**Background**

Packing halls fill stacking crates faster than people can lift them. They need a floor-mounted six-axis palletizing robot arm with a crate gripper. Later they will fit heavier layer tools to the same arm. The controller cabinet is a separate project.

**Goals**

- Carry 180 kg, gripper included, at 2,702 mm from the swing axis to the wrist centre.
- Accept a load centre up to 400 mm from the wrist centre and 200 mm from the tool flange's axis.
- Swing a full turn, because pallets stand on all sides.
- Turn each of the three main axes at 100°/s or more with a full crate.
- Return to a position within ±0.5 mm.
- Hold the crate if air or power fails.

**Constraints**

- Crate: 400 x 300 x 150 mm, up to 20 kg full. Its rim is 22 mm high and stands 12 mm out from the wall.
- Tool flange: ISO 9409-1-125-6-M10.
- Mass with gripper: 1,200 kg at most, for the halls' forklifts.
- Floor space for the foot and its connectors: 1,000 x 700 mm.
- Supply: three-phase 400 V, 10 kVA; air at 6 bar.
- Dust and splashes: IP54.
- Safety: ISO 10218-1, with mechanical end stops on the three main axes.
- Volume: 500 a year.
- Works cost: €25,000 for arm and gripper, without the cabinet.
- The maker machines, welds, paints and assembles in house. Regional suppliers offer sheet metal, plastics moulding, forging, extrusion, iron and light-alloy founding, gears, springs, rubber parts and electronics, and the trade sells standard drives.

---

**1. What 180 kg at full reach asks for**

The load weighs 180 x 9.81 = 1,766 N. I put the shoulder axis 325 mm in front of the swing axis and 650 mm up. The lower arm is 1,150 mm long. The wrist centre lies 1,225 mm ahead of the elbow and 300 mm above it. With the lower arm 76° forward, reach is 325 + 1,150 sin 76° + √(300² + 1,225²) = 2,702 mm.

The 300 mm rise has a purpose. It keeps the forearm's drive shafts and their motors above the elbow motor, whose flange reaches 90 mm over the elbow axis. If the forearm ran through the elbow axis, its drive shafts would have to cross the elbow motor.

**2. The shoulder can't lift this alone**

At full reach, with the load centre 400 mm beyond the wrist, the load's moment about the shoulder is 1,766 x 2.777 = 4,900 N m. I estimate that the arm's own links add about 4,000 N m. A 5 kW motor of 28.4 N m on a 192.4:1 reducer gives 28.4 x 192.4 x 0.8 = 4,370 N m.

- *Twice the drive:* a heavier reducer and motor, more cost, and more draw on a 10 kVA supply.
- *A gas spring:* compact, but it needs its pressure checked.
- *Coil springs:* chosen. They need no upkeep beyond grease.

Three nested springs pull the lower arm back through a rod on a 225 mm crank. Together they give about 60 N/mm. Squeezed from 670 to 255 mm, they pull with 25 kN. At 76° forward the line of pull passes 222 mm from the shoulder, which gives 5,500 N m. My estimate for the worst pose in between leaves the drive 4,330 N m, so the margin is thin.

**3. A full turn, with cables through the middle**

The swing reducer is hollow. A tube with a 69.9 mm bore takes six electric and air lines through it, and 1 m of free length takes up the turn. The motor therefore stands beside the axis and drives through a 24:96 spur pair.

With its centre 3.1 m out, the load's inertia is 180 x 3.1² = 1,730 kg m². Allowing half as much again for the arm, 100°/s in 0.7 s needs about 6,500 N m. The reducer bears 7,840 N m at peak.

A fixed stop would take its own width out of the full turn. A lever on the base swings 31.5° either way instead, so it stops the turret's dog just beyond ±180°.

**4. The elbow, and where the wrist motors go**

With the load centre 400 mm beyond the wrist, the elbow carries 1,766 x 1.66 = 2,930 N m. Forearm and wrist add some 700 N m by estimate. The same 5 kW motor on a 192.75:1 reducer gives 4,370 N m. One motor type for all three main axes saves cost and spares.

Three 11 kg motors at the wrist would add 33 x 9.81 x 1.26 = 410 N m to the elbow. I put them side by side above the elbow. One turns the forearm. The other two drive concentric tubes through it, with mitre gears at the wrist.

| Axis | Needs, from the load | Rated |
|---|---|---|
| Roll | 1,766 x 0.4 = 706 N m | 1,030 N m |
| Bend | 706 N m | 784 N m |
| Twist | 1,766 x 0.2 = 353 N m | 412 N m |

Each reducer sits behind the gears, so it divides their play. Two small mitre gears with 0.07 mm of backlash each give 0.14 / 24 / 41 = 0.14 mrad at the flange. Cost therefore decides for straight bevel teeth and unground flanks.

**5. Iron below, aluminium above**

At 500 a year, sand casting wins. Welded boxes take hours of welding and stress relief, and die-casting tools for pieces this large would not pay.

- Base, turret and lower arm are ductile iron, for stiffness and fatigue strength.
- Elbow housing, forearm and bend housing are A356. In iron they would weigh 2.6 times as much, out where the drives must lift them.
- The wrist body is iron again, because the hand swings ±130° round its slim neck.

Sixteen M8 screws join forearm and wrist. At 16 kN each on a 161 mm circle they hold 16 x 16,000 x 0.15 x 0.0805 = 3,090 N m, against a roll peak of 2,570 N m.

The foot is 620 mm square with eight M20 anchors. I allow four times the load's 5.5 kN m of tipping moment. Four anchors at a mean spacing of 470 mm then pull with 12 kN each.

**6. A crate that can't fall**

Clamping alone would rely on friction. Four steel hooks reach 11 mm under the rim, and their faces also clamp its sides. The right jaw closes on its stop and sets the position. The left jaw presses at 3 bar with 495 N. Spring-applied rod locks hold both jaws without air, and a two-coil valve stays where it is without current.

The frame is laser-cut plate, pinned and screwed. It needs drilling jigs, but no moulds or press tools.

**7. Lines and leads**

Two heavy-duty connectors and two air inlets sit on a plate at the rear of the base. The main harness goes up through the swing axis and the lower arm to a junction box at the elbow. Entry plates grip it on both sides of the swing axis, and clips on both sides of the shoulder and the elbow. A spring-loaded retractor pays out up to 0.7 m of tool conduit as roll and twist wind it up.

**Making**

- Castings: moulded, most of them with cores; milled, bored or drilled as needed, painted.
- Gears: turned, hobbed or milled, case-hardened; seats ground.
- Shafts and bearing carriers: turned and ground.
- Drive tubes: sawn, with splined hubs welded on.
- Springs: coiled hot, ends ground, shot-peened, preset.
- Flat plates and sheet covers: laser-cut, folded where needed, tumbled or edge-broken; the motor plate is milled.
- Bought: motors with brakes and encoders, cycloidal reducers, bearings, seals, air cylinders, connectors, retractor.

**Assembly and service**

1. Fit the swing reducer and cable tube to the turret, lower it on the base, and add the motor.
2. Fit the shoulder reducer, lower arm and motor.
3. Build the balancer under a press, hang it on its trunnion pins, and pin its rod.
4. Add the elbow housing, then the roll reducer with the forearm, the gears behind it and the drive tubes.
5. Build the wrist on a bench, choose shims for the mitre gears, and slide it onto the splined tubes.
6. Fit the motor plate and wrist motors, then harness, covers and gripper.

For service, a screw in place of the balancer cap's plug takes the springs' load off the rod pin. The encoder battery board needs two sockets, which aren't in the model yet, so that a new pack goes in before the old one comes out.

**Check against the brief**

- 180 kg at 2,702 mm: reach met; the shoulder's 4,330 of 4,370 N m is to be tested. A safe fatigue margin in the elbow housing is missed, as the trade-offs below explain.
- Load centre: met at the wrist, with 706 N m and about 30 for the hand's own weight, of 784 N m in bend, where even twice that 30 would pass, and 353 of 412 N m in twist.
- Full turn: met, ±180°.
- Main axes with a crate: met by rating, at 125, 115 and 125°/s; to be timed.
- ±0.5 mm: to be tested.
- Crate held without air or power: to be tested.
- Crate size: met, as the hooks' faces close to 300 mm and their tips fit under the 12 mm rim.
- Tool flange: met, with six M10 holes on a 125 mm circle, 160 mm outside and an 80 mm recess.
- Mass: met at 996 of 1,200 kg, and still met if arm and gripper come out 8% heavy, at 1,076 kg.
- Floor space: met, 847 x 620 of 1,000 x 700 mm. That leaves 153 mm for the supply leads' plugs, which aren't drawn.
- 400 V and air at 6 bar: met, with 400 V motors and cylinders rated at 6 bar. 10 kVA: to be tested over a cycle, since the motors total 21.9 kW.
- IP54 and ISO 10218-1: to be tested. End stops are fitted on all three main axes. The swing's has no buffer, and the loaded arm would bring it 2,600 x 2.18² / 2 = 6.2 kJ at 125°/s, so its lever, pin and abutments have to be calculated for that before release, and strengthened or given a buffer if they can't take it.
- Volume: the chosen processes suit 500 a year.
- €25,000: not costed. Shared motors, straight bevels, sand castings and cut plates serve it.

Trade-offs I accept, the first only once tested, the second only with a change and the last only if the buyer agrees:

- The springs' fatigue safety over full stroke is about 1.2. If one breaks, the shoulder motor's brake must hold the loaded arm on the other two. The outer spring gives 45% of the pull, so without it 8,900 - 0.55 x 5,500 = 5,880 N m are left at full reach, or 31 N m at the motor. A brake that only matched the motor's 28.4 N m would hold 5,460 N m and let the arm sink. The main motors therefore have larger, dearer brakes of 40 N m, which hold 40 x 192.4 = 7,700 N m. Whether the brake also stops the moving arm without the outer spring has to be tested before release.
- At the swing's peak torque, one spot on the elbow housing reaches the aluminium's endurance limit. A crack there could drop the forearm, so before release the wall must be thickened until a fatigue calculation shows a safe margin; the shoulder must then be tested with the added weight, since its 40 N m to spare rest on my estimate. The model still has the thinner wall.
- The bearing behind the mitre gears lasts about 15,000 h at the reducers' rated torque and 15 rpm.
- Roll and twist can't both run to their ends with the conduit fitted.
- Open jaws need about 70 mm beside the crate's long sides, so crates can't stand tight together there. The buyer has still to say whether the pallets allow such gaps; if not, the jaws must change.

design.py (build123d, millimetres) builds the pieces and their assembly, and ends with product, the parts list, where each made piece names the folder of its shop programs. Part 1 of 5:

FILE: design.py
"""Six-axis handling robot, 180 kg at 2,702 mm, with a spring balancer and a crate gripper."""

import math
from functools import cache
from typing import NamedTuple

from build123d import *


# ---------------------------------------------------------------- kinds of size

class Screws(NamedTuple):
    """A set of socket screws. Its joint face is z = 0, and the heads lie toward +z."""

    points: tuple
    m: int
    length: float
    grip: float
    sink: float = 0  # depth of the counterbore
    through: float = 0  # thickness of a wall that is tapped right through

    @property
    def thread(self):
        return self.through + 2 * PITCH[self.m] if self.through else self.length - self.grip + max(2, math.ceil(1.5 * PITCH[self.m]))


class Seat(NamedTuple):
    """A round face or bore that is machined on a casting. Its floor is z = 0 of place."""

    place: Location
    d: float
    depth: float
    cored: float = 0  # the floor has no metal inside this diameter
    lead: float = 0  # lead-in chamfer, on fits only
    spigot: float = 0  # diameter that is left standing
    solid: bool = False  # cut from the full, not cored
    sized: bool = False  # finished to H7 after milling; ground in place of line boring


class Reducer(NamedTuple):
    """A two-stage cycloidal reducer. Its case seats on z = 0, and its output face looks toward +z."""

    name: str
    kg: float
    ratio: float
    od: float
    pilot: float
    pilot_length: float
    height: float
    carrier: float
    input: float
    bore: float
    case_screws: Screws
    carrier_screws: Screws
    through_bolted: bool = False
    back: float = -8  # z of the carrier's rear face


class Motor(NamedTuple):
    """A servomotor. Its flange seats on z = 0, its shaft points to +z, and its sockets stand at +x."""

    name: str
    kg: float
    square: float
    pilot: float
    pilot_length: float
    ends: tuple  # of stator, brake and encoder
    brake: float
    encoder: float
    shaft: float
    shaft_length: float
    key: tuple
    tip_thread: int
    screws: Screws
    power_socket: tuple


class Groove(NamedTuple):
    d: float
    groove: float
    slot: float


class Relief(Groove):
    """A round-cornered neck, in which the hob runs out behind a spline."""


class Coupling(NamedTuple):
    """The spline on which a drive tube floats, and the seal track in front of it."""

    d: float
    start: float
    end: float
    track: float
    cone: float  # length of the track's lead-in
    mouth: float  # where the tube's hub begins


class JunctionBox(NamedTuple):
    size: tuple
    glands: dict  # the cable's diameter and the gland's place, by the cable's name


class Circlip(NamedTuple):
    d: float
    groove: float
    thickness: float
    slot: float
    lug: float
    back: float
    hole: float
    gap: float


def polar(radius, angle, centre=(0, 0)):
    return centre[0] + radius * math.cos(math.radians(angle)), centre[1] + radius * math.sin(math.radians(angle))


def tangent(point, centre, radius, side):
    """Where a line from the point touches a circle."""
    x, y = point[0] - centre[0], point[1] - centre[1]
    return polar(radius, math.degrees(math.atan2(y, x) + side * math.acos(radius / math.hypot(x, y))), centre)


def circle_of(diameter, count, start=0):
    return tuple(polar(diameter / 2, start + 360 * k / count) for k in range(count))


def corners(x, y):
    return (x, y), (-x, y), (-x, -y), (x, -y)


def mirrored(points):
    return tuple((x, -y) for x, y in points)


def up(z, x=0, y=0):
    return Pos(x, y, z)


def down(z, x=0, y=0):
    return Pos(x, y, z) * Rot(180, 0, 0)


def near(y, x=0, z=0):
    """A face that looks to -y, with x and z as its own x and y."""
    return Pos(x, y, z) * Rot(90, 0, 0)


def far(y, x=0, z=0):
    return Pos(x, y, z) * Rot(-90, 0, 0)


def rear(x, y=0, z=0):
    """A face that looks to +x, with y and z as its own x and y."""
    return Plane((x, y, z), (0, 1, 0), (1, 0, 0)).location


def front(x, y=0, z=0):
    return Plane((x, y, z), (0, 1, 0), (-1, 0, 0)).location


def both_mouths(screws, place, covered=0):
    """Of through holes, as diameter, points and face. So many of the last end under a lug."""
    return [(screws.m, screws.points, place), (screws.m, mirrored(screws.points[:len(screws.points) - covered]), place * down(-screws.through))]


def spin(angle):
    return Rot(0, 0, angle)


FLIP = Rot(180, 0, 0)

# ---------------------------------------------------------------- sizes

PITCH = {3: 0.5, 4: 0.7, 5: 0.8, 6: 1, 8: 1.25, 10: 1.5, 12: 1.75, 16: 2, 20: 2.5}
TAP_DRILL = {3: 2.5, 4: 3.3, 5: 4.2, 6: 5, 8: 6.8, 10: 8.5, 12: 10.2, 16: 14, 20: 17.5}
CLEARANCE = {3: 3.4, 4: 4.5, 5: 5.5, 6: 6.6, 8: 9, 10: 11, 12: 13.5, 16: 17.5, 20: 22}
COUNTERBORE = {5: 10, 6: 11, 8: 14.5, 10: 17.5, 12: 20, 16: 26, 20: 40}
STOCK = 3  # on machined faces of castings
FIT = 0.04  # off the diameter of every pilot and sliding seat
EASE = 0.12  # more play on milled pilots that centre no gear; a bought unit keeps its size, so its bore takes this
NIP = 0.01  # interference of a pressed ring. A ball bearing's inner ring is pressed on a k5 seat, and its outer ring slides in an H7 bore, but those of the 6816 and the 6820 are pressed in
GAP = 0.05  # between the parts of a bought unit
LEAD = 0.8  # lead-in of pilots and seats
EDGE_BREAK = 0.5  # on the rims of machined faces, on open holes, and on plates that the tumbler can't take
DRAFT = 1.5
BACKLASH = 0.07  # off the teeth of each gear
PORT_D, PORT_PITCH = 10, 1  # M10x1 for DIN 71412 nipples and DIN 906 taper plugs
SMALL_PORT, GREASE_WAY = Screws(((0, 0),), 6, 5, 0), 3  # M6 nipples on the balancer, and the drillings behind them
BUFFER, BUFFER_STUD, OVERRUN = (40, 30), Screws(((0, 0),), 8, 12, 0), 3  # a dog touches its buffer so many degrees past the range
# One pin of a pair is round. The other's head is relieved to two lands square to the line between them, so that the holes' distance may scatter
DIAMOND_LAND, DIAMOND_PLAY, DIAMOND_ANGLE = 1, 0.03, 30
MASTER_PIN = (6, 12)  # each axis is at zero when the mastering gauge enters a reamed hole in both its links

SHOULDER_X, SHOULDER_Z = -325, 650
LOWER_ARM, ELBOW_RISE, FOREARM, HAND = 1150, 300, 1225, 225
LEAN, DIP, TWIST = 7, 7.5, 22
SHOULDER_RANGE, ELBOW_RANGE = (-76, 60), (-86, 90)
ARM = Pos(SHOULDER_X, 0, SHOULDER_Z) * Rot(0, LEAN, 0)
ELBOW = ARM * up(LOWER_ARM) * Rot(0, -LEAN - DIP, 0)
WRIST = ELBOW * up(ELBOW_RISE, -FOREARM)
BEND = WRIST * Rot(0, DIP, 0)
TOOL = BEND * up(-HAND) * spin(TWIST)

# DIN 6885 keys: width, height, length, depth in the shaft, depth in the hub
MAIN_KEY, WRIST_KEY = (10, 8, 56, 5, 3.3), (6, 6, 36, 3.5, 2.8)
# Ball bearings: bore, outside, width, where the inner ring ends, where the outer begins
B6003, B6903 = (17, 35, 10, 22.8, 23), (17, 30, 7, 21.2, 21.4)
B6808, B6816, B6820 = (40, 52, 7, 45.9, 46), (80, 100, 10, 89.9, 90), (100, 125, 13, 112.4, 112.5)
B6908, B6910 = (40, 62, 12, 50.9, 51), (50, 72, 12, 60.9, 61)
# Needle bearing: shaft, outside, width
HK3512 = (35, 42, 12)
# ISO 12240-1 spherical plain bearings: bore, outside, widths of the outer and the inner ring, sphere
GE30, GE25 = (30, 47, 18, 22, 40.7), (25, 42, 16, 20, 35.5)
# Caps that hold the gears on the motors' shafts: outside, flange, spigot
MAIN_CAP, WRIST_CAP = (44, 3, 20), (28, 2, 14)
# End washer that clamps a splined gear: bore, outside, thickness
GEAR_WASHER = (5.3, 22, 2.5)
# DIN 471 and DIN 472 circlips
CLIP_17 = Circlip(17, 16.2, 1, 1.1, 3.8, 2.3, 1.7, 3.3)
CLIP_38 = Circlip(38, 36, 1.75, 1.85, 5.8, 4.2, 2.5, 5.4)
CLIP_40 = Circlip(40, 37.5, 1.75, 1.85, 6, 4.4, 2.5, 5.6)
BORE_CLIP = Circlip(35, 37, 1.5, 1.6, 5.4, 3.4, 2.5, 6.8)
# DIN 3760 lip seals: shaft, outside, width
SWING_SEAL, BEND_SEAL, OUTER_SEAL, INNER_SEAL = (80, 100, 10), (85, 100, 9), (40, 55, 7), (17, 30, 7)

# Motor connectors, as thread and pitch: M40 for 70 A, and M23 for 30 A and for signals
LARGE_SOCKET, SMALL_SOCKET, SOCKET_THREAD, PLUG_END = (40, 1.5), (23, 1), 10, 45
# Both motors are wound for 1.35 N m/A, so their back-EMF at 4,500 rpm is 367 V
MAIN_MOTOR = Motor("AC servo motor 400 V 5 kW at 3000 rpm, 28.4 N m at stall, 4500 rpm at most, with 24 V brake of 40 N m and absolute encoder", 24,
                   180, 114.3, 3, (165, 215, 260), 156, 124, 35, 79, MAIN_KEY, 10, Screws(circle_of(200, 4, 45), 12, 35, 18), LARGE_SOCKET)
WRIST_MOTOR = Motor("AC servo motor 400 V 2.3 kW at 3000 rpm, 11.5 N m at stall, 4500 rpm at most, with 24 V brake and absolute encoder", 11,
                    130, 110, 6, (125, 166, 205), 116, 92, 22, 55, WRIST_KEY, 6, Screws(circle_of(145, 4, 45), 8, 25, 12), SMALL_SOCKET)

SWING = Reducer("hollow cycloidal reducer RV-320C, 35.61 to 1, 3136 N m", 79.5, 35.61, 440, 383, 10, 100, 330, 110, 80,
                Screws(circle_of(412, 16, 11.25), 12, 70, 50), Screws(circle_of(280, 12, 15), 16, 50, 28, 3), back=0.5)
SHOULDER = Reducer("cycloidal reducer RV-450E, 192.4 to 1, 4410 N m", 66.4, 192.4, 370, 328, 15, 115, 280, 50, 0,
                   Screws(circle_of(349, 16, 11.25), 12, 55, 38), Screws(circle_of(220, 12), 16, 60, 34, 4))
ELBOW_GEAR = Reducer("cycloidal reducer RV-500N, 192.75 to 1, 4900 N m", 57.2, 192.75, 325, 284, 15, 100, 245, 50, 0,
                     Screws(circle_of(304, 16, 11.25), 12, 50, 31), Screws(circle_of(185, 12), 16, 50, 26, 4))
ROLL = Reducer("hollow cycloidal reducer RV-120C, 36.75 to 1, 1176 N m", 21, 36.75, 250, 199, 10, 62, 170, 66, 50,
               Screws(circle_of(233, 14, 90), 10, 45, 28), Screws(circle_of(140, 9), 12, 80, 58, 13), True)
BEND_GEAR = Reducer("cycloidal reducer RV-80N, 81 to 1, 784 N m", 9.3, 81, 189, 160, 10, 58, 130, 44, 0,
                    Screws(circle_of(175, 12, 15), 8, 35, 22), Screws(circle_of(100, 10), 10, 25, 10, 11))
TWIST_GEAR = Reducer("cycloidal reducer RV-42N, 41 to 1, 412 N m", 6.3, 41, 159, 131, 10, 49, 114, 24, 0,
                     Screws(circle_of(145, 12, 15), 6, 30, 20), Screws(circle_of(100, 12, 15), 8, 20, 7, 10))
RECESS = 4  # depth of the pilot that takes a reducer's carrier
O_RING_AT = -5  # on every reducer's pilot
SWING_SLEEVE, ROLL_SLEEVE = 100, 60  # bores of the hollow reducers' inputs
INPUT_FACE = -19  # of the flange on a hollow reducer's input sleeve

# Base
FOOT, FOOT_TOP, PAD_AT, PAD_D, PAD_HEIGHT = 620, 38, 235, 140, 4
ANCHORS = Screws(corners(265, 205) + corners(205, 265), 20, 70, 36, 4)
FOOT_HOLES = Screws(corners(288, 150) + corners(150, 288), 10, 0, 0, through=FOOT_TOP - PAD_HEIGHT)  # hold the casting for milling
NECK_R, NECK_TOP, DECK_UNDER = 240, 292, 150
NECK_RIBS = circle_of(2 * NECK_R, 16, 11.25)[1:-1]
SWING_FACE = down(280)
DECK = up(SWING_FACE.position.Z - SWING.height)
BOX_END, BOX_HALF, BOX_TOP = 500, 120, 290
# A bulkhead shuts the connector room off from the open skirt. Like entries seal and grip each line there and on top of the turret
BULKHEAD, BULKHEAD_T = rear(256, 0, 88), 12
ENTRY, ENTRY_HOLE, ENTRY_SCREWS = (104, 24), 72, Screws(((70, 0), (-70, 0)), 6, 20, 12)
ENTRY_LINES = {"arm power": (20, 0, 21), "arm signal": (12, 0, 3), "tool air": (10, -15, 10), "turret power": (18, 0, -24), "turret signal": (8, 0, -9), "spare air": (10, 15, 10)}
# The swing reducer is filled from the turret. Old grease leaves at its lowest point, through the carrier and a tube to a plug in the skirt
SWING_OUTLET, SKIRT_DRAIN, SKIRT_BOSS, FITTING_LENGTH = (0, -80), far(270, 0, 108), 32, 20
PANEL = rear(BOX_END, 0, 160)
PANEL_SIZE, PANEL_WINDOW, PANEL_T, GASKET_T = (226, 232), (184, 190), 4.76, 3
GASKET_FREE, SPACER = 4.5, (6.4, 10, GASKET_T)  # the foam is squeezed down to the spacers
PANEL_SCREWS = Screws(corners(103, 106) + ((103, 0), (-103, 0), (0, 106), (0, -106)), 6, 16, PANEL_T + GASKET_T)
INLETS, INLET_CUTOUT = ((-62, 10), (-8, 10)), (35, 112)  # size 24B heavy-duty connectors
INLET_SCREWS = Screws(corners(16, 65), 4, 10, 5, through=PANEL_T)
# Contacts, as diameter, columns and rows. Power: 9 of 70 A, 9 of 40 A, 12 for the brakes, earth. Signals: 36 for the encoders, 12 for the tool
POWER_CONTACTS = (6, (-11, 0, 11), (-45, -34, -23)), (4, (-10, 0, 10), (-11, -2, 7)), (1.6, (-10, 0, 10), (16, 22, 28, 34)), (6, (0,), (44,))
SIGNAL_CONTACTS = ((1.6, (-12, -4, 4, 12), range(-44, 45, 8)),)
AIR_INLETS, AIR_THREAD = ((-52, -80), (-18, -80)), (20, 1)  # bulkhead unions for 10 mm tube
VENT_AT, VENT_THREAD = (18, -80), (12, 1.5)
BOARD_AT, BOARD_SIZE, BOARD_T, STANDOFF = (54, 42), (60, 76), 1.6, 10
BOARD_SCREWS = Screws(corners(25, 33), 3, 6, BOARD_T, through=PANEL_T)
BATTERY_AT, BATTERY_SCREWS = (54, -48), Screws(((0, 34), (0, -34)), 4, 8, 3, through=PANEL_T)
STOP_PIVOT, STOP_PIN_D, STOP_SOCKET, STOP_LEVER_T, STOP_REACH = up(294, 463), 30, 36, 31.75, 101
STOP_SWING = 31.5  # of the stop lever, to either abutment; the turret's dog brings it there just beyond half a turn
STOP_PIN_SCREW = Screws(((0, 0),), 12, 130, 114, 18, 20)
SWING_MARK = polar(300, 15)
BASE_MARKS = [up(BOX_TOP, *SWING_MARK)]
BASE_SEATS = [Seat(DECK, SWING.carrier + EASE, RECESS, 228, LEAD, solid=True),
              Seat(STOP_PIVOT, 66, STOCK), Seat(STOP_PIVOT * up(-STOP_SOCKET), STOP_PIN_D, STOP_SOCKET, 0, LEAD, solid=True),
              *[Seat(down(0, x, y), PAD_D + 4, STOCK) for x, y in corners(PAD_AT, PAD_AT)]]

# Turret
TABLE_R, TABLE_UNDER, TABLE_TOP, DOME_TOP = 335, 297, 320, 355
WALL_NEAR, WALL_T, DISC_R, EAR_R = 50, 28, 260, 80
RIB_FOOT, COLLAR_MIDDLE = 300, 292  # the ribs under the shoulder start inside the table, and the near one ends inside the motor's collar
# A pad behind the wall carries the arm's swinging moment from the reducer's seat into the far rib and the table
WALL_PAD, WALL_PAD_SIZE, WALL_PAD_HEIGHT = far(WALL_NEAR + WALL_T, -257, 408), (98, 208, 0), 12
SWING_MODULE, SWING_TEETH = 2.5, (24, 96)
SWING_MOTOR_Y = -SWING_MODULE * sum(SWING_TEETH) / 2
SWING_MOTOR_FACE = up(410, 0, SWING_MOTOR_Y)
SWING_BEARING_Z, SWING_SEAL_Z = 326, 342
PINION_BEARING = 68  # from the swing motor's flange to the bearing beside its pinion's teeth
SWING_WHEEL_SCREWS = Screws(circle_of(146, 6), 8, 20, 11, 11, 10)
TUBE_SCREWS = Screws(circle_of(99, 4, 45), 6, 16, 8)
SHOULDER_FACE, SHOULDER_MOTOR_FACE = far(95, SHOULDER_X, SHOULDER_Z), near(42, SHOULDER_X, SHOULDER_Z)
SHOULDER_STOP_HOLES = Screws(tuple(polar(235, a) for a in range(30, 196, 15)), 16, 0, 0, through=WALL_T)
SHOULDER_DISC = near(WALL_NEAR, SHOULDER_X, SHOULDER_Z)
# A dog on the lower arm runs behind the turret's disc, between two lugs with buffers
DOG_ANGLE, DOG_R, DOG, DOG_NEAR, BUFFER_Y = 104, 220, (38, 60), 84, 101
LUG_AT = DOG[1] / 2 + BUFFER[1]
SHOULDER_LUG, SHOULDER_LUG_TOP = [(194, LUG_AT, 3), (243, LUG_AT, 3), (222, LUG_AT + 50, 10), (174, LUG_AT + 50, 10)], 120
SHOULDER_LUG_ANGLES = DOG_ANGLE - SHOULDER_RANGE[0] + OVERRUN, DOG_ANGLE - SHOULDER_RANGE[1] - OVERRUN
SHOULDER_LUG_FACES = near(LUG_AT, DOG_R) * Rot(DRAFT, 0, 0), far(-LUG_AT, DOG_R) * Rot(-DRAFT, 0, 0)
SHOULDER_BUFFERS = [near(BUFFER_Y, SHOULDER_X, SHOULDER_Z) * spin(angle) * face for angle, face in zip(SHOULDER_LUG_ANGLES, SHOULDER_LUG_FACES)]
SHOULDER_MARK = polar(222, 82.5)
TURRET_MARKS = [(up(TABLE_TOP, *SWING_MARK), TABLE_TOP - TABLE_UNDER), (SHOULDER_DISC * Pos(*SHOULDER_MARK), WALL_T)]
TRUNNION, BALANCER_Y, EAR_BORE = (295, 625), 250, 54
EAR_IN, EAR_OUT = 165, 203  # raw inner and machined outer faces of the two ears, from the balancer's axis
EAR_FACES = near(BALANCER_Y - EAR_OUT, *TRUNNION), far(BALANCER_Y + EAR_OUT, *TRUNNION)
# The far ear stands on a horn under the balancer, and a sloping stay carries the springs' pull from it into the table
HORN = [(56, 300), (264, 300), (300, 334, 30), (379, 368, 70), (BALANCER_Y + EAR_OUT - 4, 448, 40), (BALANCER_Y + EAR_OUT - 4, 524), (BALANCER_Y + EAR_IN + 2, 524),
        (352, 422, 120), (270, 380, 120), (135, 380, 70), (56, 520)]
STAY, STAY_T, STAY_OUTLINE = Pos(0, 290, 316) * Rot(56, 0, 0), 26, [(-84, 0), (116, 0), (116, 238), (100, 238)]
TRUNNION_SCREWS = Screws(circle_of(84, 4, 45), 8, 20, 4, 8)
JUNCTION = near(SWING_MOTOR_Y - 95, 72, 525)
BRACKET_T = 7.94
BRACKET_SCREWS = Screws(((-47, -127), (-17, -127)), 6, 16, BRACKET_T)
JUNCTION_COVER, COVER_LIP, COVER_T = (112, 172), 38, 1.52
TURRET_CLAMP = up(TABLE_TOP + 14, -150, 215) * spin(40)
TABLE_PAD, TABLE_PAD_HOLE = up(TABLE_TOP + 16, 135, -140), Screws(((0, 0),), 10, 14, 0)  # for the user's fittings
AIR_OUTLET, OUTLET_SCREWS, OUTLET_PORT = TABLE_PAD * Pos(8, -34), Screws(((0, 18), (0, -18)), 6, 30, 20), rear(24, 0, 10)  # where the spare air line ends
ARCH_FACE, ARCH_HOLES = near(20), Screws(((-41, 672), (36, 662), (103, 624), (168, 624), (103, 560), (170, 560), (170, 500)), 8, 14, 0)  # for the user's fittings
TABLE_HOLES = Screws(tuple(polar(308, a) for a in (-150, -120, -60, -30, 0, 30, 112, 140)), 8, 0, 0, through=TABLE_TOP - TABLE_UNDER)  # hold the casting for milling
WALL_HOLES = Screws(((-500, 490), (-400, 425), (-190, 400), (-150, 470), (215, 665), (194, 405), (-75, 715)), 8, 0, 0, through=WALL_T)  # likewise
TURRET_PORTS = [(up(DOME_TOP, -100, -30), 29), (SHOULDER_MOTOR_FACE * Pos(0, 106), 36),
                (up(DOME_TOP, 100, -30), 29), (SHOULDER_MOTOR_FACE * Pos(0, -106), 36)]
TURRET_RIMS = SWING_FACE, SWING_MOTOR_FACE, SHOULDER_FACE, SHOULDER_MOTOR_FACE, *EAR_FACES
TURRET_SEATS = [Seat(SWING_FACE, 450, STOCK, 374), Seat(SWING_FACE * up(-12), SWING.pilot, 12, 376, LEAD, sized=True),
                Seat(down(SWING_BEARING_Z + B6820[2]), B6820[1] - NIP, 10, 92, LEAD, sized=True), Seat(down(SWING_SEAL_Z + SWING_SEAL[2]), SWING_SEAL[1], 11, 84, LEAD),
                Seat(down(SWING_SEAL_Z - 1), 117, 2, 92, solid=True),
                Seat(SWING_MOTOR_FACE, 250, STOCK, 104), Seat(SWING_MOTOR_FACE * up(-6), MAIN_MOTOR.pilot, 6, 106, LEAD, sized=True),
                Seat(SHOULDER_FACE, 400, STOCK, 318), Seat(SHOULDER_FACE * up(-16), SHOULDER.pilot, 16, 320, LEAD, sized=True),
                Seat(SHOULDER_MOTOR_FACE, 248, STOCK, 104), Seat(SHOULDER_MOTOR_FACE * up(-6), MAIN_MOTOR.pilot, 6, 106, LEAD),
                *[s for face in EAR_FACES for s in (Seat(face, 124, STOCK, 46), Seat(face * up(-39), EAR_BORE, 39, 47, LEAD, sized=True))],
                Seat(SHOULDER_MOTOR_FACE * down(4), MAIN_MOTOR.pilot, 38, 106, LEAD, sized=True),
                Seat(SWING_MOTOR_FACE * up(-PINION_BEARING - 16), B6910[1], 18, 64, LEAD, sized=True)]

# Lower arm: rows of z, front, back, far side
ARM_NEAR, ARM_PARTING, ARM_WALL = 130, 228, 10
ARM_ROWS = [(0, -165, 92, 296), (250, -172, 98, 296), (500, -142, 112, 290), (750, -112, 130, 280), (950, -96, 142, 272), (1150, -92, 132, 268)]
ARM_LOW_FACE, ELBOW_FACE = near(SHOULDER_FACE.position.Y + SHOULDER.height), far(125)
ARM_TOP_FACE = near(ELBOW_FACE.position.Y + ELBOW_GEAR.height, 0, LOWER_ARM)
POCKET_CORNER = 22  # radius behind the elbow's reducer, where the box narrows to the hub
CRANK, ROD_PIN_D, FORK_GAP, FORK_WIDTH = 225, GE25[0], 44, 104
FORK_FACE, ROD_PIN_SCREWS = far(BALANCER_Y + FORK_WIDTH / 2 - STOCK, CRANK), Screws(circle_of(52, 3, 60), 6, 20, 8)
CORE_HOLE, CORE_HOLE_D = near(ARM_NEAR, 10, 735), 54
WINDOWS, WINDOW, WINDOW_RIM = (far(296, -25, 440), far(285, 12, 770)), (76, 170, 36), 20  # for the harness
ARM_CLAMPS = far(304, -30, 230), far(282, 15, 975)
ARM_PAD, PAD_HOLES = rear(126, 220, 500), Screws(((18, 0), (-18, 0)), 8, 10, 0)  # for the user's fittings
NEAR_PAD, NEAR_PAD_SIZE, NEAR_PAD_HEIGHT = near(ARM_NEAR, 24, 874), (106, 122, 18), 5  # the elbow's neck passes over it
NEAR_PAD_HOLLOW = 94, 110, 12  # keeps the wall even behind the pad
ARM_STOP = near(ARM_NEAR - 4, -72, 308)
ARM_STOP_BOSS = 110, 34  # behind the stop block, for its screws
ARM_STOP_OUTLINE, ARM_STOP_T = [(-50, -42, 6), (50, -42, 6), (50, 27, 12), (0, 56, 20), (-50, 27, 12)], 76.2
ARM_STOP_SCREWS = Screws(((-27, -22), (27, -22), (0, 18)), 12, 80, ARM_STOP_T - 14, 14)
ARM_DOG = near(ARM_NEAR) * spin(DOG_ANGLE) * Pos(DOG_R + 2, 0)
HEEL_ANGLE, ARM_TOE = -32, (-103, -255)  # where the elbow's two buffers meet the arm, from the elbow's axis
ELBOW_MARK = polar(190, -82.5)
ARM_MARKS = [near(ARM_NEAR, *SHOULDER_MARK), up(LOWER_ARM) * near(ARM_NEAR, *ELBOW_MARK)]
ARM_SEATS = [Seat(ARM_LOW_FACE, SHOULDER.carrier + EASE, RECESS, 170, LEAD, solid=True), Seat(ARM_TOP_FACE, ELBOW_GEAR.carrier + EASE, RECESS, 135, LEAD, solid=True),
             Seat(ARM_STOP, 142, STOCK), Seat(FORK_FACE, 70, STOCK)]
# These hold the casting for milling, and in service screws in them push the arm off the reducers' pilots
JACKING = [(Screws(corners(42, 42), 8, 0, 0, through=28), far(246)), (Screws(corners(34, 34), 8, 0, 0, through=25), far(253, 0, LOWER_ARM))]

# Balancer, along its own z from the trunnions toward the arm
ROD_PIN = ARM * far(BALANCER_Y, CRANK)
_pull = ROD_PIN.position - Vector(TRUNNION[0], BALANCER_Y, TRUNNION[1])
BALANCER = Plane(ROD_PIN.position - _pull, Vector(0, 1, 0).cross(_pull), _pull).location
ROD_EYE = BALANCER * up(_pull.length)
CAN_R, CAN_NOSE, CAN_TAIL, CAN_WALL, SPRING_FLOOR, CAN_BOSS, CAN_PILOT = 147, 315, -185, 8, 301, 157, 248
ROD_D, ROD_LENGTH, EYE_SHANK, EYE_R, EYE_T = 38.1, 490, 60, 40, 40
# The rod's guide holds two lined bushes, 1-1/2 x 1-21/32 x 1-1/2 inch, and a wiper
ROD_GUIDE_D, ROD_GUIDE_SEAT, ROD_GUIDE_SPAN, ROD_GUIDE_PORT = 56, 60, (-165, 14), far(46, 0, 6)
ROD_BUSH, ROD_BUSHES, ROD_WIPER = (ROD_D + 0.06, 42.07, 38.1), (-164, -36), (ROD_D, 47.63, 6.35)
ROD_GUIDE_SCREWS = Screws(circle_of(74, 4, 45), 6, 20, 7, 7)
# All three pivots align themselves. The eye floats along its pin, and the can has so much play to each trunnion pin's shoulder
CAN_PLAY, TRUNNION_DEPTH, BALL_ROOM = 0.5, GE30[2] + 0.5, (42, 3)
TRUNNION_CENTRE = up(GE30[2] / 2 - TRUNNION_DEPTH)
CAN_BOSSES = near(-CAN_BOSS), far(CAN_BOSS)
PISTON = ROD_EYE * up(-EYE_SHANK - ROD_LENGTH)
PISTON_D, PISTON_DISH, SPRING_STEP = 226, 20, 4  # each spring is centred by a step at both ends, the inner one's lying behind the rod's end
SPRING_SEATS = [PISTON * up(-PISTON_DISH - k * SPRING_STEP) for k in (2, 1, 0)]
SPRING_LENGTH = SPRING_FLOOR - (_pull.length - EYE_SHANK - ROD_LENGTH - PISTON_DISH)
OUTER_SPRING, MIDDLE_SPRING, INNER_SPRING = (21, 236, 7.25), (17, 186, 9), (14, 144, 12.5)  # wire, outside, coils
SPRING_FREE = 670  # together they pull with 12 to 25 kN, and leave the shoulder's drive 4,330 N m at most with the full load
SPRING_STOCK = 0.2  # ground off each end. Coiled hot from peeled 51CrV4 bar, shot-peened and preset to EN 13906-1, they work at 675 to 715 MPa
ROD_SCREW = Screws(((0, 0),), 20, 50, 20)
CAN_LUGS, LIFTING_HOLE = [rear(CAN_R + 5, 0, z) for z in (-40, 60, 190, 265)], Screws(((0, 0),), 8, 13, 0)  # for DIN 580 eye bolts
CAN_SIDE_LUG = near(-80, 128, 38)
JACK_THREAD, CAP_TOP = (16, 1.5), up(25)  # a screw in place of the cap's plug takes the springs' load off the rod pin
CAN_SCREWS = Screws(circle_of(264, 8, 22.5), 10, 35, 18, 8)
CAN_SEATS = [Seat(down(CAN_TAIL), 312, STOCK, 238), Seat(down(CAN_TAIL + 6), CAN_PILOT, 6, 240, LEAD),
             Seat(up(CAN_NOSE), 100, STOCK, 46), Seat(up(CAN_NOSE - ROD_GUIDE_SEAT - 1), ROD_GUIDE_D, ROD_GUIDE_SEAT + 1, 48, LEAD, sized=True),
             *[s for face in CAN_BOSSES for s in (Seat(face, 84, STOCK), Seat(face * up(-TRUNNION_DEPTH), GE30[1] - 2 * NIP, TRUNNION_DEPTH, 0, LEAD, solid=True),
                                                  Seat(face * up(-TRUNNION_DEPTH - BALL_ROOM[1]), *BALL_ROOM, solid=True))]]
CAP_SEATS = [Seat(down(0), 312, 4, 0, LEAD, CAN_PILOT - FIT - EASE, True)]

# Elbow housing
ELBOW_DISC, ELBOW_DISC_R, ELBOW_RIM, ELBOW_MOTOR_FACE = near(100), 205, 21, near(60)
ELBOW_STOP_HOLES = Screws(tuple(polar(185, a) for a in range(-105, 76, 15)), 12, 0, 0, through=ELBOW_RIM)
WEB_HOLES = Screws(tuple(polar(188, a) for a in (-122, -52.5, 22.5, 67.5, 99)), 6, 0, 0, through=ELBOW_RIM), ELBOW_DISC  # hold the casting for milling
ROLL_FACE, CASE_FACE, PLATE_T = front(-345, 0, ELBOW_RISE), rear(-235, 0, ELBOW_RISE), 22
CASE_OUTLINE = [(-122, -137, 24), (22, -137, 40), (150, -41, 24), (150, 100, 24), (22, 137, 60), (-122, 137, 24)]
CASE_NOSE = [(-116, -122, 84), (38, -122, 84), (126, -46, 84), (126, 76, 60), (30, 124, 90), (-116, 124, 84)]
CASE_ROOM = [(-102, -116, 58), (8, -116, 60), (131, -22, 40), (131, 87, 30), (20, 120, 50), (-102, 120, 50)]
CASE_FLOOR = [(-100, -108, 62), (16, -108, 70), (118, -30, 50), (118, 72, 40), (24, 112, 60), (-100, 112, 62)]
PLATE_SCREWS = Screws(((-113, 0), (-85, 128), (-85, -128), (14, -127), (95, -71), (141, -5), (141, 63), (95, 106), (10, 128)), 6, 25, PLATE_T - 7, 7)
PLATE_DOWELS, DOWEL = ((55, -101), (62, 116)), (6, 20)
PLATE_PORTS = (32, 107), (42, -68)
WRIST_MODULE, ROLL_TEETH, WRIST_TEETH = 2, (21, 64), (30, 55)
WRIST_CENTRES = WRIST_MODULE * sum(WRIST_TEETH) / 2
WRIST_MOTOR_ANGLES = 232, 128, 20  # roll, bend, twist, round the forearm's axis
ROLL_BEARING = 99  # from the roll motor's flange to the needle bearing on its pinion's nose
ROLL_LUG = CASE_FACE * up(PLATE_T - ROLL_BEARING - HK3512[2], *polar(WRIST_CENTRES, WRIST_MOTOR_ANGLES[0]))
# Lugs with buffers behind the neck and the disc, which meet the arm's toe and heel
ELBOW_BUFFER_Y, HEEL_R = 149, 187
HEEL_LUG = near(ELBOW_BUFFER_Y) * spin(HEEL_ANGLE + ELBOW_RANGE[1] + OVERRUN)
TOE_LUG = Rot(0, OVERRUN - ELBOW_RANGE[0], 0) * far(ELBOW_BUFFER_Y, ARM_TOE[0] - BUFFER[1], ARM_TOE[1])
ELBOW_BUFFERS = [TOE_LUG * Rot(0, 90 - DRAFT, 0), HEEL_LUG * near(BUFFER[1], HEEL_R) * Rot(DRAFT, 0, 0)]
ELBOW_BLOCK, NECK_WINDOW = rear(-190, -15, 93), (60, 42, 20)  # the junction box covers the print of the neck's core
# The neck and the room in it: rows of z, front, back, near side, far side, corner radius, and the neck's fillet into the web
NECK = [(-118, -160, -104, 63, 120, 6, 6), (-45, -228, -143, 14, 120, 22, 24), (40, -286, -192, -58, 120, 34, 24), (125, -324, -194, -109, 120, 38, 24),
        (205, -337, -194, -120, 128, 40, 24), (275, -338, -194, -115, 143, 40, 24)]
NECK_ROOM = [(-102, -152, -130, 72, 94, 8), (-70, -178, -154, 58, 94, 8), (-12, -224, -190, 24, 96, 12), (40, -262, -214, -26, 97, 18), (92, -288, -218, -64, 98, 24),
             (116, -297, -220, -76, 98, 24), (152, -307, -262, -84, 99, 18), (164, -309, -262, 22, 100, 18), (202, -313, -264, 80, 106, 9)]
WEB_NEAR, ELBOW_PARTING, PLATE_FILLET = 69, 110, 22
ELBOW_WAY, WAY_D = (-163, 122), 50  # hole for the harness
ELBOW_CLAMP, WAY_LUG = up(446, -325), near(186, ELBOW_WAY[0], ELBOW_WAY[1] + 22)
WAY_CLAMP = WAY_LUG * Rot(90 + DRAFT, 0, 0) * Pos(0, 14) * spin(180)
ELBOW_MARKS, RIM_MARK = [ELBOW_CLAMP * Pos(40, 0)], (ELBOW_DISC * Pos(*ELBOW_MARK), ELBOW_RIM)
RETRACTOR_PAD, RETRACTOR_SCREWS = far(156, -270, ELBOW_RISE + 16), Screws(corners(18, 30), 8, 50, 36)
ELBOW_PORTS = [(ELBOW_MOTOR_FACE * Pos(0, 106), 48), (ELBOW_MOTOR_FACE * Pos(106, 0), 48)]
ELBOW_RIMS = ELBOW_FACE, ELBOW_MOTOR_FACE, ROLL_FACE, CASE_FACE, RETRACTOR_PAD
ELBOW_SEATS = [Seat(ELBOW_FACE, 342, STOCK, 274), Seat(ELBOW_FACE * up(-16), ELBOW_GEAR.pilot, 16, 276, LEAD, sized=True),
               Seat(ELBOW_MOTOR_FACE, 250, STOCK, 104), Seat(ELBOW_MOTOR_FACE * up(-6), MAIN_MOTOR.pilot, 6, 106, LEAD),
               Seat(ROLL_FACE, 258, STOCK, 189), Seat(ROLL_FACE * up(-12), ROLL.pilot, 12, 191, LEAD, sized=True),
               Seat(ELBOW_MOTOR_FACE * down(4), MAIN_MOTOR.pilot, 20, 106, LEAD, sized=True),
               Seat(ROLL_LUG, HK3512[1] - 3 * NIP, 14, 0, LEAD, solid=True, sized=True), Seat(ROLL_LUG * up(-4), 38, 4, solid=True), Seat(RETRACTOR_PAD, 104, STOCK)]

# Forearm, along its own z from the roll reducer's output face
WRIST_LENGTH, WRIST_PILOT = 300, 136
FOREARM_ROOT = ROLL_FACE * up(ROLL.height)
TUBE_LENGTH = FOREARM + FOREARM_ROOT.position.X - WRIST_LENGTH
WRIST_SCREWS = Screws(circle_of(161, 16, 11.25), 8, 35, 20)  # at the 16 kN that the aluminium bears under a head, they hold 3,090 N m
FLANGE_BACK, BACK_FACING = up(TUBE_LENGTH - WRIST_SCREWS.grip), (146, 180, 8)  # inside, outside, width
FOREARM_PAD = near(-97, 0, 78)
FOREARM_SEAL, FOREARM_MARKS = down(OUTER_SEAL[2] + 1), [near(-91, 0, 9)]
FOREARM_SEATS = [Seat(down(0), ROLL.carrier, RECESS, 44, LEAD, solid=True, sized=True), Seat(FOREARM_SEAL, OUTER_SEAL[1], OUTER_SEAL[2] + 1, 44, LEAD, sized=True),
                 Seat(up(TUBE_LENGTH + 5), 184, STOCK, 112), Seat(up(TUBE_LENGTH), 184, 5, 0, LEAD, WRIST_PILOT - FIT - EASE, True)]

# Wrist drive; lengths along each shaft count from the apex of its mitre gear
MITRE_MODULE, MITRE_FACE, SMALL_MITRE, LARGE_MITRE = 3, 10, 16, 25
SIDE_MODULE, SIDE_TEETH = 2.5, 42
LAY = SIDE_MODULE * SIDE_TEETH
# Involute splines, by their outside diameters; they centre on their flanks
SMALL_SPLINE, LARGE_SPLINE, SPLINE_MODULE, SPLINE_PLAY, SPLINE_DEPTH, RUN_OUT = 16.8, 38.4, 0.6, 0.05, 0.9, 8.5
# Beside its spline each large gear is shrunk on a land, which holds the joint's peak of 32 N m without play
SMALL_HUB, LARGE_HUB, LARGE_LAND, LAND_D = (19.5, 40), (40, 61), 55.5, 40
SIDE_HUB, CROSS_BEARINGS, QUILL_BEARINGS, INNER_BEARINGS = (82, 108.5), (40, 72), (64, 134), (40, 221)
CLIP_SPACER = (40.3, 44, 1.52)  # keeps the large circlip off the bearing's outer ring and seal
QUILL_END, DRAW = 156, 0.5  # each shaft ends so far inside its gear, so that the end screw clamps the hub to the bearing
# Each coupling's spline is small enough to pass a seal's lip, and a DIN 3760 cone of 18 degrees leads from it onto the track
INNER_COUPLING, OUTER_COUPLING = Coupling(15, 263.5, 286, INNER_SEAL[0], 3, 243), Coupling(36.6, 220, 240, OUTER_SEAL[0], 5, 196)  # the longer one engages first
INNER_TUBE, OUTER_TUBE, END_PLAY = (22.225, 5), (41.275, 3.5), 0.5
HUB_CONE, HUB_GAP, HUB_SOCKET = 3, 6, 25  # the cone of a tube's hub finds the stub when the wrist is slid on; a gap and a soft socket keep the weld off its hardened teeth
# The hubs are packed with MoS2 paste, which an O-ring holds at one end and the tube's wall at the other: cord, groove's depth and width, place behind the mouth
HUB_RING, HUB_GROOVE, HUB_RING_AT = 2, (1.6, 2.7), 6
DRIVE_SPAN = 1000  # from the wrist's centre to the zero of the rear stubs
END_SCREW = Screws(((0, 0),), 5, 12, GEAR_WASHER[2] + DRAW)
CARTRIDGE_D, CARTRIDGE_SEAT, QUILL_D, QUILL_SEAT, SLEEVE_FLANGE = 54, 82, 66, 140, 86
QUILL_DEPTH = 82  # the bore backs the quill right up to its nose, where a 6908 carries both mitre gears
CARTRIDGE_SCREWS, QUILL_SCREWS = Screws(circle_of(67, 4, 45), 5, 16, 6), Screws(circle_of(76, 4, 45), 5, 16, 6)
SHIM = 0.46  # under the quill and each cartridge; chosen at assembly to set that pair of mitre gears
ROLL_WHEEL_FACE, ROLL_WHEEL_SCREWS = 101, Screws(circle_of(78, 6), 6, 40, 30, 7, 10)
# Pinions: where their teeth begin and end, and where their hubs end, from the motor's flange
SWING_PINION, ROLL_PINION, BEND_PINION, TWIST_PINION = (87, 113, 116), (75, 95, ROLL_BEARING + HK3512[2]), (51, 71, 72), (30, 47, 72)

# Wrist
HEAD_R, HEAD_NEAR, CHEEK_R, CHEEK_NEAR, COVER_HEIGHT = 65, -58, 70, -118, 28
NECK_ROWS = [(20, 55, 40), (50, 55, 40), (80, 55, 40), (110, 55, 42), (140, 59, 51), (165, 71, 66), (190, 83, 82), (218, 87, 87), (250, 88, 88)]
BEND_FACE, TWIST_FACE, COVER_FACE = far(74), down(-160), near(CHEEK_NEAR)
CHEEK_FACE, CHEEK_T = BEND_FACE * up(BEND_GEAR.height - RECESS), 24
CHEEK_HALF, CHEEK_ROWS, LARGE_DOWEL = 62, (118, 144), (8, 20)
# The cheek's pad spreads at its foot and runs out into the twist reducer's flange: y, and half its width at the top and at the foot
CHEEK_PAD = (0, 22, 86), (92, CHEEK_HALF, CHEEK_HALF), (CHEEK_FACE.position.Y + STOCK, CHEEK_HALF, CHEEK_HALF)
CHEEK_PAD_TOP, CHEEK_PAD_FOOT = 103, 159  # under the bend axis
CHEEK_SCREWS = Screws(tuple((x, y) for x in (-48, -24, 24, 48) for y in CHEEK_ROWS), 12, 35, 11, 13)  # at 45 kN they hold 2,080 N m without the dowels
CHEEK_DOWELS = tuple((0, y) for y in CHEEK_ROWS)
RIM_FLATS = [spin(side) * up(-161, 81) * Rot(0, 70, 0) for side in (0, 180)]  # they keep the twist reducer's flange off the neck at both ends of the bend
BEND_BEARING, BEND_SEAL_AT = near(B6816[2] - CARTRIDGE_SEAT), near(HEAD_NEAR - 4.5)
BEND_SLEEVE = near(HEAD_NEAR - 1)  # the seal's hardened track, which the bearing seats against
SLEEVE_LENGTH = BEND_SLEEVE.position.Y - BEND_BEARING.position.Y
WRIST_MARKS, CHEEK_MARKS, BEND_MARKS, FLANGE_MARKS = [up(95.5, 0, 61)], [front(-85.3, 0, 10)], [rear(79, 0, -152)], [rear(80, 0, 14)]
COVER_SCREWS = Screws(tuple(polar(63.5, a) for a in (0, 60, 120, 180)) + tuple(polar(63.5, -a, (0, -LAY)) for a in (0, 60, 120, 180)), 5, 35, 22, 6)
COVER_PORTS = (0, 22), (0, -LAY - 22)
# Grease goes from the side cover through the cartridges' open bearings to the mitre gears and reducers, and out at these plugs.
# A driver reaches the inner stub's end screw through the first
HEAD_PORT, HAND_PORT, PORT_WALL = front(-HEAD_R), front(-41, 12, 4 - LAY), 15
# Tool flange to ISO 9409-1-125-6-M10: outside 160 h8, recess 80 H7
FLANGE_D, FLANGE_BORE, FLANGE_PIN, FLANGE_PIN_AT = 160, 80, (10, 20), (polar(62.5, -30),)
FLANGE_T = HAND + TWIST_FACE.position.Z - TWIST_GEAR.height
TOOL_SCREWS = Screws(circle_of(125, 6), 10, 25, 11, 11, FLANGE_T + RECESS)
WRIST_SEATS = [Seat(BEND_FACE, 196, STOCK, 150), Seat(BEND_FACE * up(-11), BEND_GEAR.pilot, 11, 152, LEAD, sized=True),
               Seat(near(-CARTRIDGE_SEAT), 96, STOCK, 44), Seat(BEND_SLEEVE, 116, SLEEVE_LENGTH + B6816[2], 92, LEAD, B6816[0] + NIP),
               Seat(near(-43), CARTRIDGE_D, 39, 46, LEAD),
               Seat(rear(WRIST_LENGTH), 184, STOCK, 124), Seat(rear(WRIST_LENGTH - 6), WRIST_PILOT, 6, 126, LEAD),
               Seat(rear(QUILL_SEAT), 88, 5, 56), Seat(rear(QUILL_SEAT - QUILL_DEPTH), QUILL_D, QUILL_DEPTH, 58, LEAD)]
BEND_SEATS = [Seat(near(-CARTRIDGE_SEAT, 0, -LAY), 94, STOCK, 44), Seat(near(-37, 0, -LAY), CARTRIDGE_D, 45, 46, LEAD),
              Seat(BEND_SEAL_AT, B6816[1] - NIP, CARTRIDGE_SEAT + BEND_SEAL_AT.position.Y, 86, LEAD, sized=True), Seat(BEND_SEAL_AT * up(-3), 90, 3, 84),
              Seat(TWIST_FACE, 166, STOCK, 120), Seat(TWIST_FACE * up(-11), TWIST_GEAR.pilot, 11, 123, LEAD, sized=True)]
CHEEK_SEATS = [Seat(down(RECESS), BEND_GEAR.carrier, RECESS, 0, LEAD, solid=True, sized=True)]

# Gripper, down from the tool flange
ADAPTER_D, ADAPTER_T, COLUMN_D, COLUMN_LENGTH = 150, 22, 75, 138
THIN_PLATE, THICK_PLATE = 12.7, 19.05
DECK_TOP = -ADAPTER_T - COLUMN_LENGTH
FRAME_Z, TOP_PLATE = DECK_TOP - THIN_PLATE, (240, 384)
# Each end of the column has a dowel, a diamond pin and six screws, and a spigot with play that only leads it in
COLUMN_SPIGOT, COLUMN_DOWELS, COLUMN_RING = (25, 5), circle_of(56, 2, 90), tuple(polar(28, a) for a in (-45, 0, 45, 135, 180, 225))
ADAPTER_SCREWS, COLUMN_SCREWS = Screws(COLUMN_RING, 8, 30, 13, 16), Screws(COLUMN_RING, 8, 30, THIN_PLATE)
ADAPTER_FLAT = spin(-30) * rear(ADAPTER_D / 2 - 2, 0, -ADAPTER_T / 2) * spin(90)  # for the conduit's clamp
JAW_HALF, JAW_X, JAW_STROKE, JAW_Z = 170, 160, 25, (-390, -235)
# The right jaw closes on its cylinder's stop and is the datum. The left has stroke to spare, and presses the crate against it
JAW_SPARE = 5
JAW_RANGES, SPINE_X = ((0, JAW_STROKE), (-JAW_SPARE, JAW_STROKE - JAW_SPARE)), JAW_SPARE / 2
POST_Y = JAW_HALF + THICK_PLATE / 2
POST, SPINE = (66, 190), (160, 180)
# Posts and spine stand on milled edges, each on a dowel and a diamond pin
POST_SCREWS, SPINE_SCREWS = Screws(((13, 0), (-13, 0)), 8, 30, THIN_PLATE), Screws(((58, 0), (-58, 0)), 8, 30, THIN_PLATE)
POST_DOWELS, SPINE_DOWELS, SEATING_EDGE = ((26, 0), (-26, 0)), ((72, 0), (-72, 0)), far(0, 0, THICK_PLATE / 2)
FRAME_JOINTS = [(POST_SCREWS, POST_DOWELS, Pos(0, -POST_Y)), (POST_SCREWS, POST_DOWELS, Pos(0, POST_Y)), (SPINE_SCREWS, SPINE_DOWELS, Pos(SPINE_X, 0) * spin(90))]
# Each jaw is guided by its cylinder. Its bushes float on the rods with 0.3 of play, and bear only when the jaw is knocked
GUIDE_D, GUIDE_LENGTH, GUIDE_Z, GUIDE_BUSH = 12.7, 384, -215, (13, 15, 20)
GUIDE_MOUTH = front(150, GUIDE_Z, THICK_PLATE / 2)
GUIDE_SET_SCREW = Screws(((0, GUIDE_Z - FRAME_Z),), 3, 3, 0, through=4)
GUARD_T = 1.9  # stiff enough to be tumbled
GUARD, GUARD_Z, GUARD_SCREWS = (250, 140), -302, Screws(((0, 35), (0, -35)), 5, 12, GUARD_T)
CYLINDER, CYLINDER_Z = (148, 64, 120), -312
CYLINDER_SCREWS = Screws(((32, 22), (-32, -22)), 8, 45, 28, 125, THICK_PLATE)
YOKE_SCREWS = Screws(corners(62, 20), 8, 25, THIN_PLATE)
LEVER_OUTLINE = [(150, -195, 6), (178, -195, 8), (178, -232), (204, -275, 60), (216, -365, 40), (211, -408, 10), (182, -408, 10), (150, -372, 20)]
LEVER_WINDOWS = ((178, -284, 40, 15), (186, -337, 36, 20))  # x, z, length, width
LEVER_SCREWS = Screws(((JAW_X + THIN_PLATE / 2, -248), (JAW_X + THIN_PLATE / 2, -370)), 6, 35, THICK_PLATE)
HOOK_SCREWS = Screws(((198, -374), (198, -394)), 6, 30, THICK_PLATE, through=THIN_PLATE)
CRATE, CRATE_TOP, CRATE_RIM = (300, 400, 150), -460, 22
LEDGE = CRATE_TOP - CRATE_RIM

HOOK_TIP, HOOK_FACE = CRATE[0] / 2 - 11, CRATE[0] / 2  # the tip lies under the rim, and the face clamps its side
HOOK_OUTLINE = [(186, -362, 5), (210, -362, 5), (210, -432, 50), (178, LEDGE - 16, 24), (HOOK_TIP, LEDGE - 12, 4), (HOOK_TIP, LEDGE, 1), (HOOK_FACE, LEDGE, 0.5),
                (HOOK_FACE, LEDGE + 14, 2), (169, LEDGE + 14, 8), (186, -428, 40)]
VALVE_FOOT, VALVE_BRACKET, VALVE_T = up(DECK_TOP, -32, -135), (50, 52, 190), 4.76
FOOT_SCREWS, VALVE_SCREWS = Screws(((13, 38), (-13, 38)), 6, 16, VALVE_T, through=THIN_PLATE), Screws(((0, 9), (0, -9)), 4, 25, 21, through=VALVE_T)
VALVE_FACE = far(VALVE_T, 0, 108)
SENSOR_Z, SENSOR_SCREWS = -350, Screws(((13, 0), (-13, 0)), 4, 20, 12)

# Cable clamps: bore, and the screw beside it
HARNESS_CLAMP, HOSE_CLAMP = 32, 16
CLAMP_SCREW = {bore: Screws(((bore / 2 + 11, 0),), 6, 12, 3) for bore in (HARNESS_CLAMP, HOSE_CLAMP)}
ENTRIES = BULKHEAD, up(DOME_TOP)
ADAPTER_CLAMP = ADAPTER_FLAT * Pos(-CLAMP_SCREW[HOSE_CLAMP].points[0][0], 0)
# The tool conduit's retractor, behind the forearm: its ends and half width, its sheave's place and pitch radius, and its three ports
RETRACTOR, SHEAVE_AT, SHEAVE_R, PORT_LENGTH = (-530, 62, 66), -95, 50, 20
RETRACTOR_MIDDLE = up(RETRACTOR_SCREWS.grip / 2)
RETRACTOR_PORTS = {"signal": (16, near(-RETRACTOR[2], -70)), "air": (10, far(RETRACTOR[2], 40)), "conduit": (18, front(RETRACTOR[0], SHEAVE_R))}

# Junction boxes, and their glands' widths across flats and lengths by the cable's diameter
GLANDS = {7: (15, 18), 8: (19, 20), 11: (24, 22), 14: (24, 22), 16: (29, 24), 18: (29, 24), HARNESS_CLAMP: (50, 26)}
HARNESS_INSERT = {20: -7, 12: 11}  # the harness gland seals and grips each cable in a hole of its own: diameter and place
TURRET_BOX = JunctionBox((96, 150, 40), {
    **{name: (d, rear(48, y, 20)) for name, d, y in (("power", 18, -44), ("signal", 8, 40))},
    **{name: (d, front(-48, y, 20)) for name, d, y in (("swing encoder", 7, 46), ("swing power", 14, 10), ("shoulder encoder", 7, -24), ("shoulder power", 14, -58))}})
ELBOW_BOX = JunctionBox((96, 120, 56), {
    "harness": (HARNESS_CLAMP, rear(48, 29, 27) * spin(90)), "tool": (16, near(-60, -28, 28)),
    **{name: (d, up(56, x, y)) for name, d, x, y in (("elbow power", 14, -26, 44), ("elbow encoder", 7, -36, 14), ("twist power", 11, 26, 44), ("twist encoder", 7, 20, 12))},
    **{name: (d, front(-48, y, z)) for name, d, y, z in (("roll power", 11, 26, 15), ("roll encoder", 7, 38, 44), ("bend power", 11, -14, 15), ("bend encoder", 7, -2, 44))}})
TURRET_BOX_SCREWS, ELBOW_BOX_SCREWS = (Screws(((0, 38), (0, -38)), 6, length, box.size[2]) for box, length in ((TURRET_BOX, 50), (ELBOW_BOX, 70)))

# Earth screws, on masked spots
EARTH_SCREW, PANEL_EARTH = Screws(((0, 0),), 5, 6, 1), (24, -40)
BASE_EARTH, ARM_EARTH = BULKHEAD * Pos(-50, 94) * spin(90), ARM_CLAMPS[0] * Pos(56, 0) * spin(-90)

# Tapped holes
BASE_TAPS = [(PANEL_SCREWS, PANEL), (STOP_PIN_SCREW, STOP_PIVOT * up(-STOP_SOCKET)), (ENTRY_SCREWS, BULKHEAD), (EARTH_SCREW, BASE_EARTH)]
TURRET_TAPS = [(SWING.case_screws, SWING_FACE), (SHOULDER.case_screws, SHOULDER_FACE), (MAIN_MOTOR.screws._replace(through=25), SWING_MOTOR_FACE),
               (MAIN_MOTOR.screws, SHOULDER_MOTOR_FACE), (SHOULDER_STOP_HOLES, SHOULDER_DISC), (BRACKET_SCREWS, JUNCTION), (ARCH_HOLES, ARCH_FACE), (TABLE_PAD_HOLE, TABLE_PAD),
               (ENTRY_SCREWS, ENTRIES[1]), (OUTLET_SCREWS, AIR_OUTLET), (CLAMP_SCREW[HARNESS_CLAMP], TURRET_CLAMP),
               *[(TRUNNION_SCREWS, face) for face in EAR_FACES], *[(BUFFER_STUD, place) for place in SHOULDER_BUFFERS]]
ARM_TAPS = [(ARM_STOP_SCREWS, ARM_STOP), (ROD_PIN_SCREWS, FORK_FACE), (PAD_HOLES, ARM_PAD), (EARTH_SCREW, ARM_EARTH),
            *[(CLAMP_SCREW[HARNESS_CLAMP], place) for place in ARM_CLAMPS]]
CAN_TAPS = [(CAN_SCREWS, down(CAN_TAIL)), (ROD_GUIDE_SCREWS, up(CAN_NOSE)), *[(LIFTING_HOLE, place) for place in (*CAN_LUGS, CAN_SIDE_LUG)]]
ELBOW_TAPS = [(ELBOW_GEAR.case_screws, ELBOW_FACE), (MAIN_MOTOR.screws, ELBOW_MOTOR_FACE), (ELBOW_STOP_HOLES, ELBOW_DISC),
              (ROLL.case_screws, ROLL_FACE), (PLATE_SCREWS, CASE_FACE), (ELBOW_BOX_SCREWS, ELBOW_BLOCK), (CLAMP_SCREW[HOSE_CLAMP], ELBOW_CLAMP),
              (CLAMP_SCREW[HARNESS_CLAMP], WAY_CLAMP), (RETRACTOR_SCREWS, RETRACTOR_PAD), *[(BUFFER_STUD, place) for place in ELBOW_BUFFERS]]
FOREARM_TAPS = [(ROLL.carrier_screws, down(0)), (PAD_HOLES, FOREARM_PAD)]
WRIST_TAPS = [(BEND_GEAR.case_screws, BEND_FACE), (CARTRIDGE_SCREWS, near(-CARTRIDGE_SEAT)), (WRIST_SCREWS, rear(WRIST_LENGTH)), (QUILL_SCREWS, rear(QUILL_SEAT))]
BEND_TAPS = [(TWIST_GEAR.case_screws, TWIST_FACE), (CARTRIDGE_SCREWS, near(-CARTRIDGE_SEAT, 0, -LAY)), (COVER_SCREWS, COVER_FACE), (CHEEK_SCREWS, CHEEK_FACE)]
PANEL_TAPS = [*[(INLET_SCREWS, at) for at in INLETS], (BOARD_SCREWS, BOARD_AT), (BATTERY_SCREWS, BATTERY_AT),
              (EARTH_SCREW._replace(through=PANEL_T), PANEL_EARTH)]
POST_TAPS = [(POST_SCREWS, SEATING_EDGE), (GUARD_SCREWS, down(0, 0, GUARD_Z - FRAME_Z)), (GUIDE_SET_SCREW, down(0) * spin(180)),
             (SENSOR_SCREWS, up(THICK_PLATE, 0, SENSOR_Z - FRAME_Z))]
SPINE_TAPS = [(SPINE_SCREWS, SEATING_EDGE), (CYLINDER_SCREWS._replace(points=corners(*CYLINDER_SCREWS.points[0])), up(THICK_PLATE, 0, CYLINDER_Z - FRAME_Z))]
JAW_ENDS = rear(JAW_HALF, 0, THIN_PLATE / 2), front(-JAW_HALF, 0, THIN_PLATE / 2)
JAW_TAPS = [(LEVER_SCREWS._replace(points=tuple((z, 0) for _, z in LEVER_SCREWS.points)), end) for end in JAW_ENDS]

# Mouths that lie open to the hand are countersunk
BASE_MOUTHS = [*both_mouths(FOOT_HOLES, up(FOOT_TOP)), *[(CLEARANCE[ANCHORS.m], ANCHORS.points, face) for face in (up(ANCHORS.grip), down(0))]]
ARM_MOUTHS = [(screws.m, screws.points, place) for screws, place in ((PAD_HOLES, ARM_PAD), *JACKING)]
CAN_MOUTHS = [(LIFTING_HOLE.m, LIFTING_HOLE.points, place) for place in (*CAN_LUGS, CAN_SIDE_LUG)]
TURRET_MOUTHS = [*both_mouths(SHOULDER_STOP_HOLES, SHOULDER_DISC), *both_mouths(TABLE_HOLES, up(TABLE_TOP)), *both_mouths(WALL_HOLES, near(WALL_NEAR)),
                 (ARCH_HOLES.m, ARCH_HOLES.points, ARCH_FACE), (TABLE_PAD_HOLE.m, TABLE_PAD_HOLE.points, TABLE_PAD)]
ELBOW_MOUTHS = [*both_mouths(ELBOW_STOP_HOLES, ELBOW_DISC, 1), *both_mouths(*WEB_HOLES)]
CHEEK_MOUTHS = [(COUNTERBORE[screws.m], screws.points, up(CHEEK_T)) for screws in (BEND_GEAR.carrier_screws, CHEEK_SCREWS)]


# ---------------------------------------------------------------- features

def outline(points):
    """A closed outline through points (x, y) or (x, y, corner radius)."""
    with BuildSketch() as sketch:
        Polygon(*[p[:2] for p in points], align=None)
        for x, y, *radius in points:
            if any(radius):
                fillet(sketch.vertices().sort_by_distance((x, y, 0))[0], radius[0])
    return sketch.sketch


def oblong(x0, x1, y0, y1, radius):
    return [(x0, y0, radius), (x1, y0, radius), (x1, y1, radius), (x0, y1, radius)]


def centred(width, height, radius):
    return oblong(-width / 2, width / 2, -height / 2, height / 2, radius)


def split_oblong(x0, x1, y0, y1, radius, parting=0):
    """A cast section whose sides have draft both ways from the y of the parting."""
    a, b = (abs(y - parting) * math.tan(math.radians(DRAFT)) for y in (y0, y1))
    return [(x0 + a, y0, radius), (x1 - a, y0, radius), (x1, parting), (x1 - b, y1, radius), (x0 + b, y1, radius), (x0, parting)]


def turned(section, place=Pos(), mode=Mode.ADD):
    """Revolves a half section of points (radius, z) about the z of place."""
    revolve(place * near(0) * outline(section), Axis(place), mode=mode)


def disc(d, z0, z1, place=Pos(), mode=Mode.ADD):
    with Locations(place * up((z0 + z1) / 2)):
        Cylinder(d / 2, abs(z1 - z0), mode=mode)


def slab(shape, height, place=Pos(), draft=0, edge=0, mode=Mode.ADD, under=0):
    """Extrudes an outline along the z of place, with draft, and with rounded top and under edges."""
    with BuildPart() as block:
        extrude(outline(shape) if isinstance(shape, list) else shape, height, taper=draft)
        for end, radius in ((-1, edge), (0, under)):
            if radius:
                fillet(block.edges().group_by(Axis.Z)[end], radius)
    add(place * block.part, mode=mode)


def split_slab(shape, thickness, place, edge):
    """A cast plate with draft to both sides of the parting, which is z = 0 of place."""
    with BuildPart() as block:
        extrude(outline(shape) if isinstance(shape, list) else shape, thickness / 2)
        draft(block.faces().sort_by(Axis.Z)[1:-1], Plane.XY, DRAFT)
        fillet(block.edges().group_by(Axis.Z)[-1], edge)
        mirror(about=Plane.XY)
    add(place * block.part)


def tapered(shape, root, tip, place=Pos()):
    """A cast lug that has this outline at z = 0 of place, and draft from its root to its tip."""
    with BuildPart() as lug:
        extrude(up(root) * outline(shape), tip - root, dir=(0, 0, 1))
        draft(lug.faces().sort_by(Axis.Z)[1:-1], Plane.XY, math.copysign(DRAFT, tip - root))
    add(place * lug.part)


def blend(radius):
    """A cast fillet where the last feature meets the rest."""
    fillet(edges(Select.NEW), radius)


def cutter(section):
    with BuildPart() as tool:
        turned(section)
    return tool.part
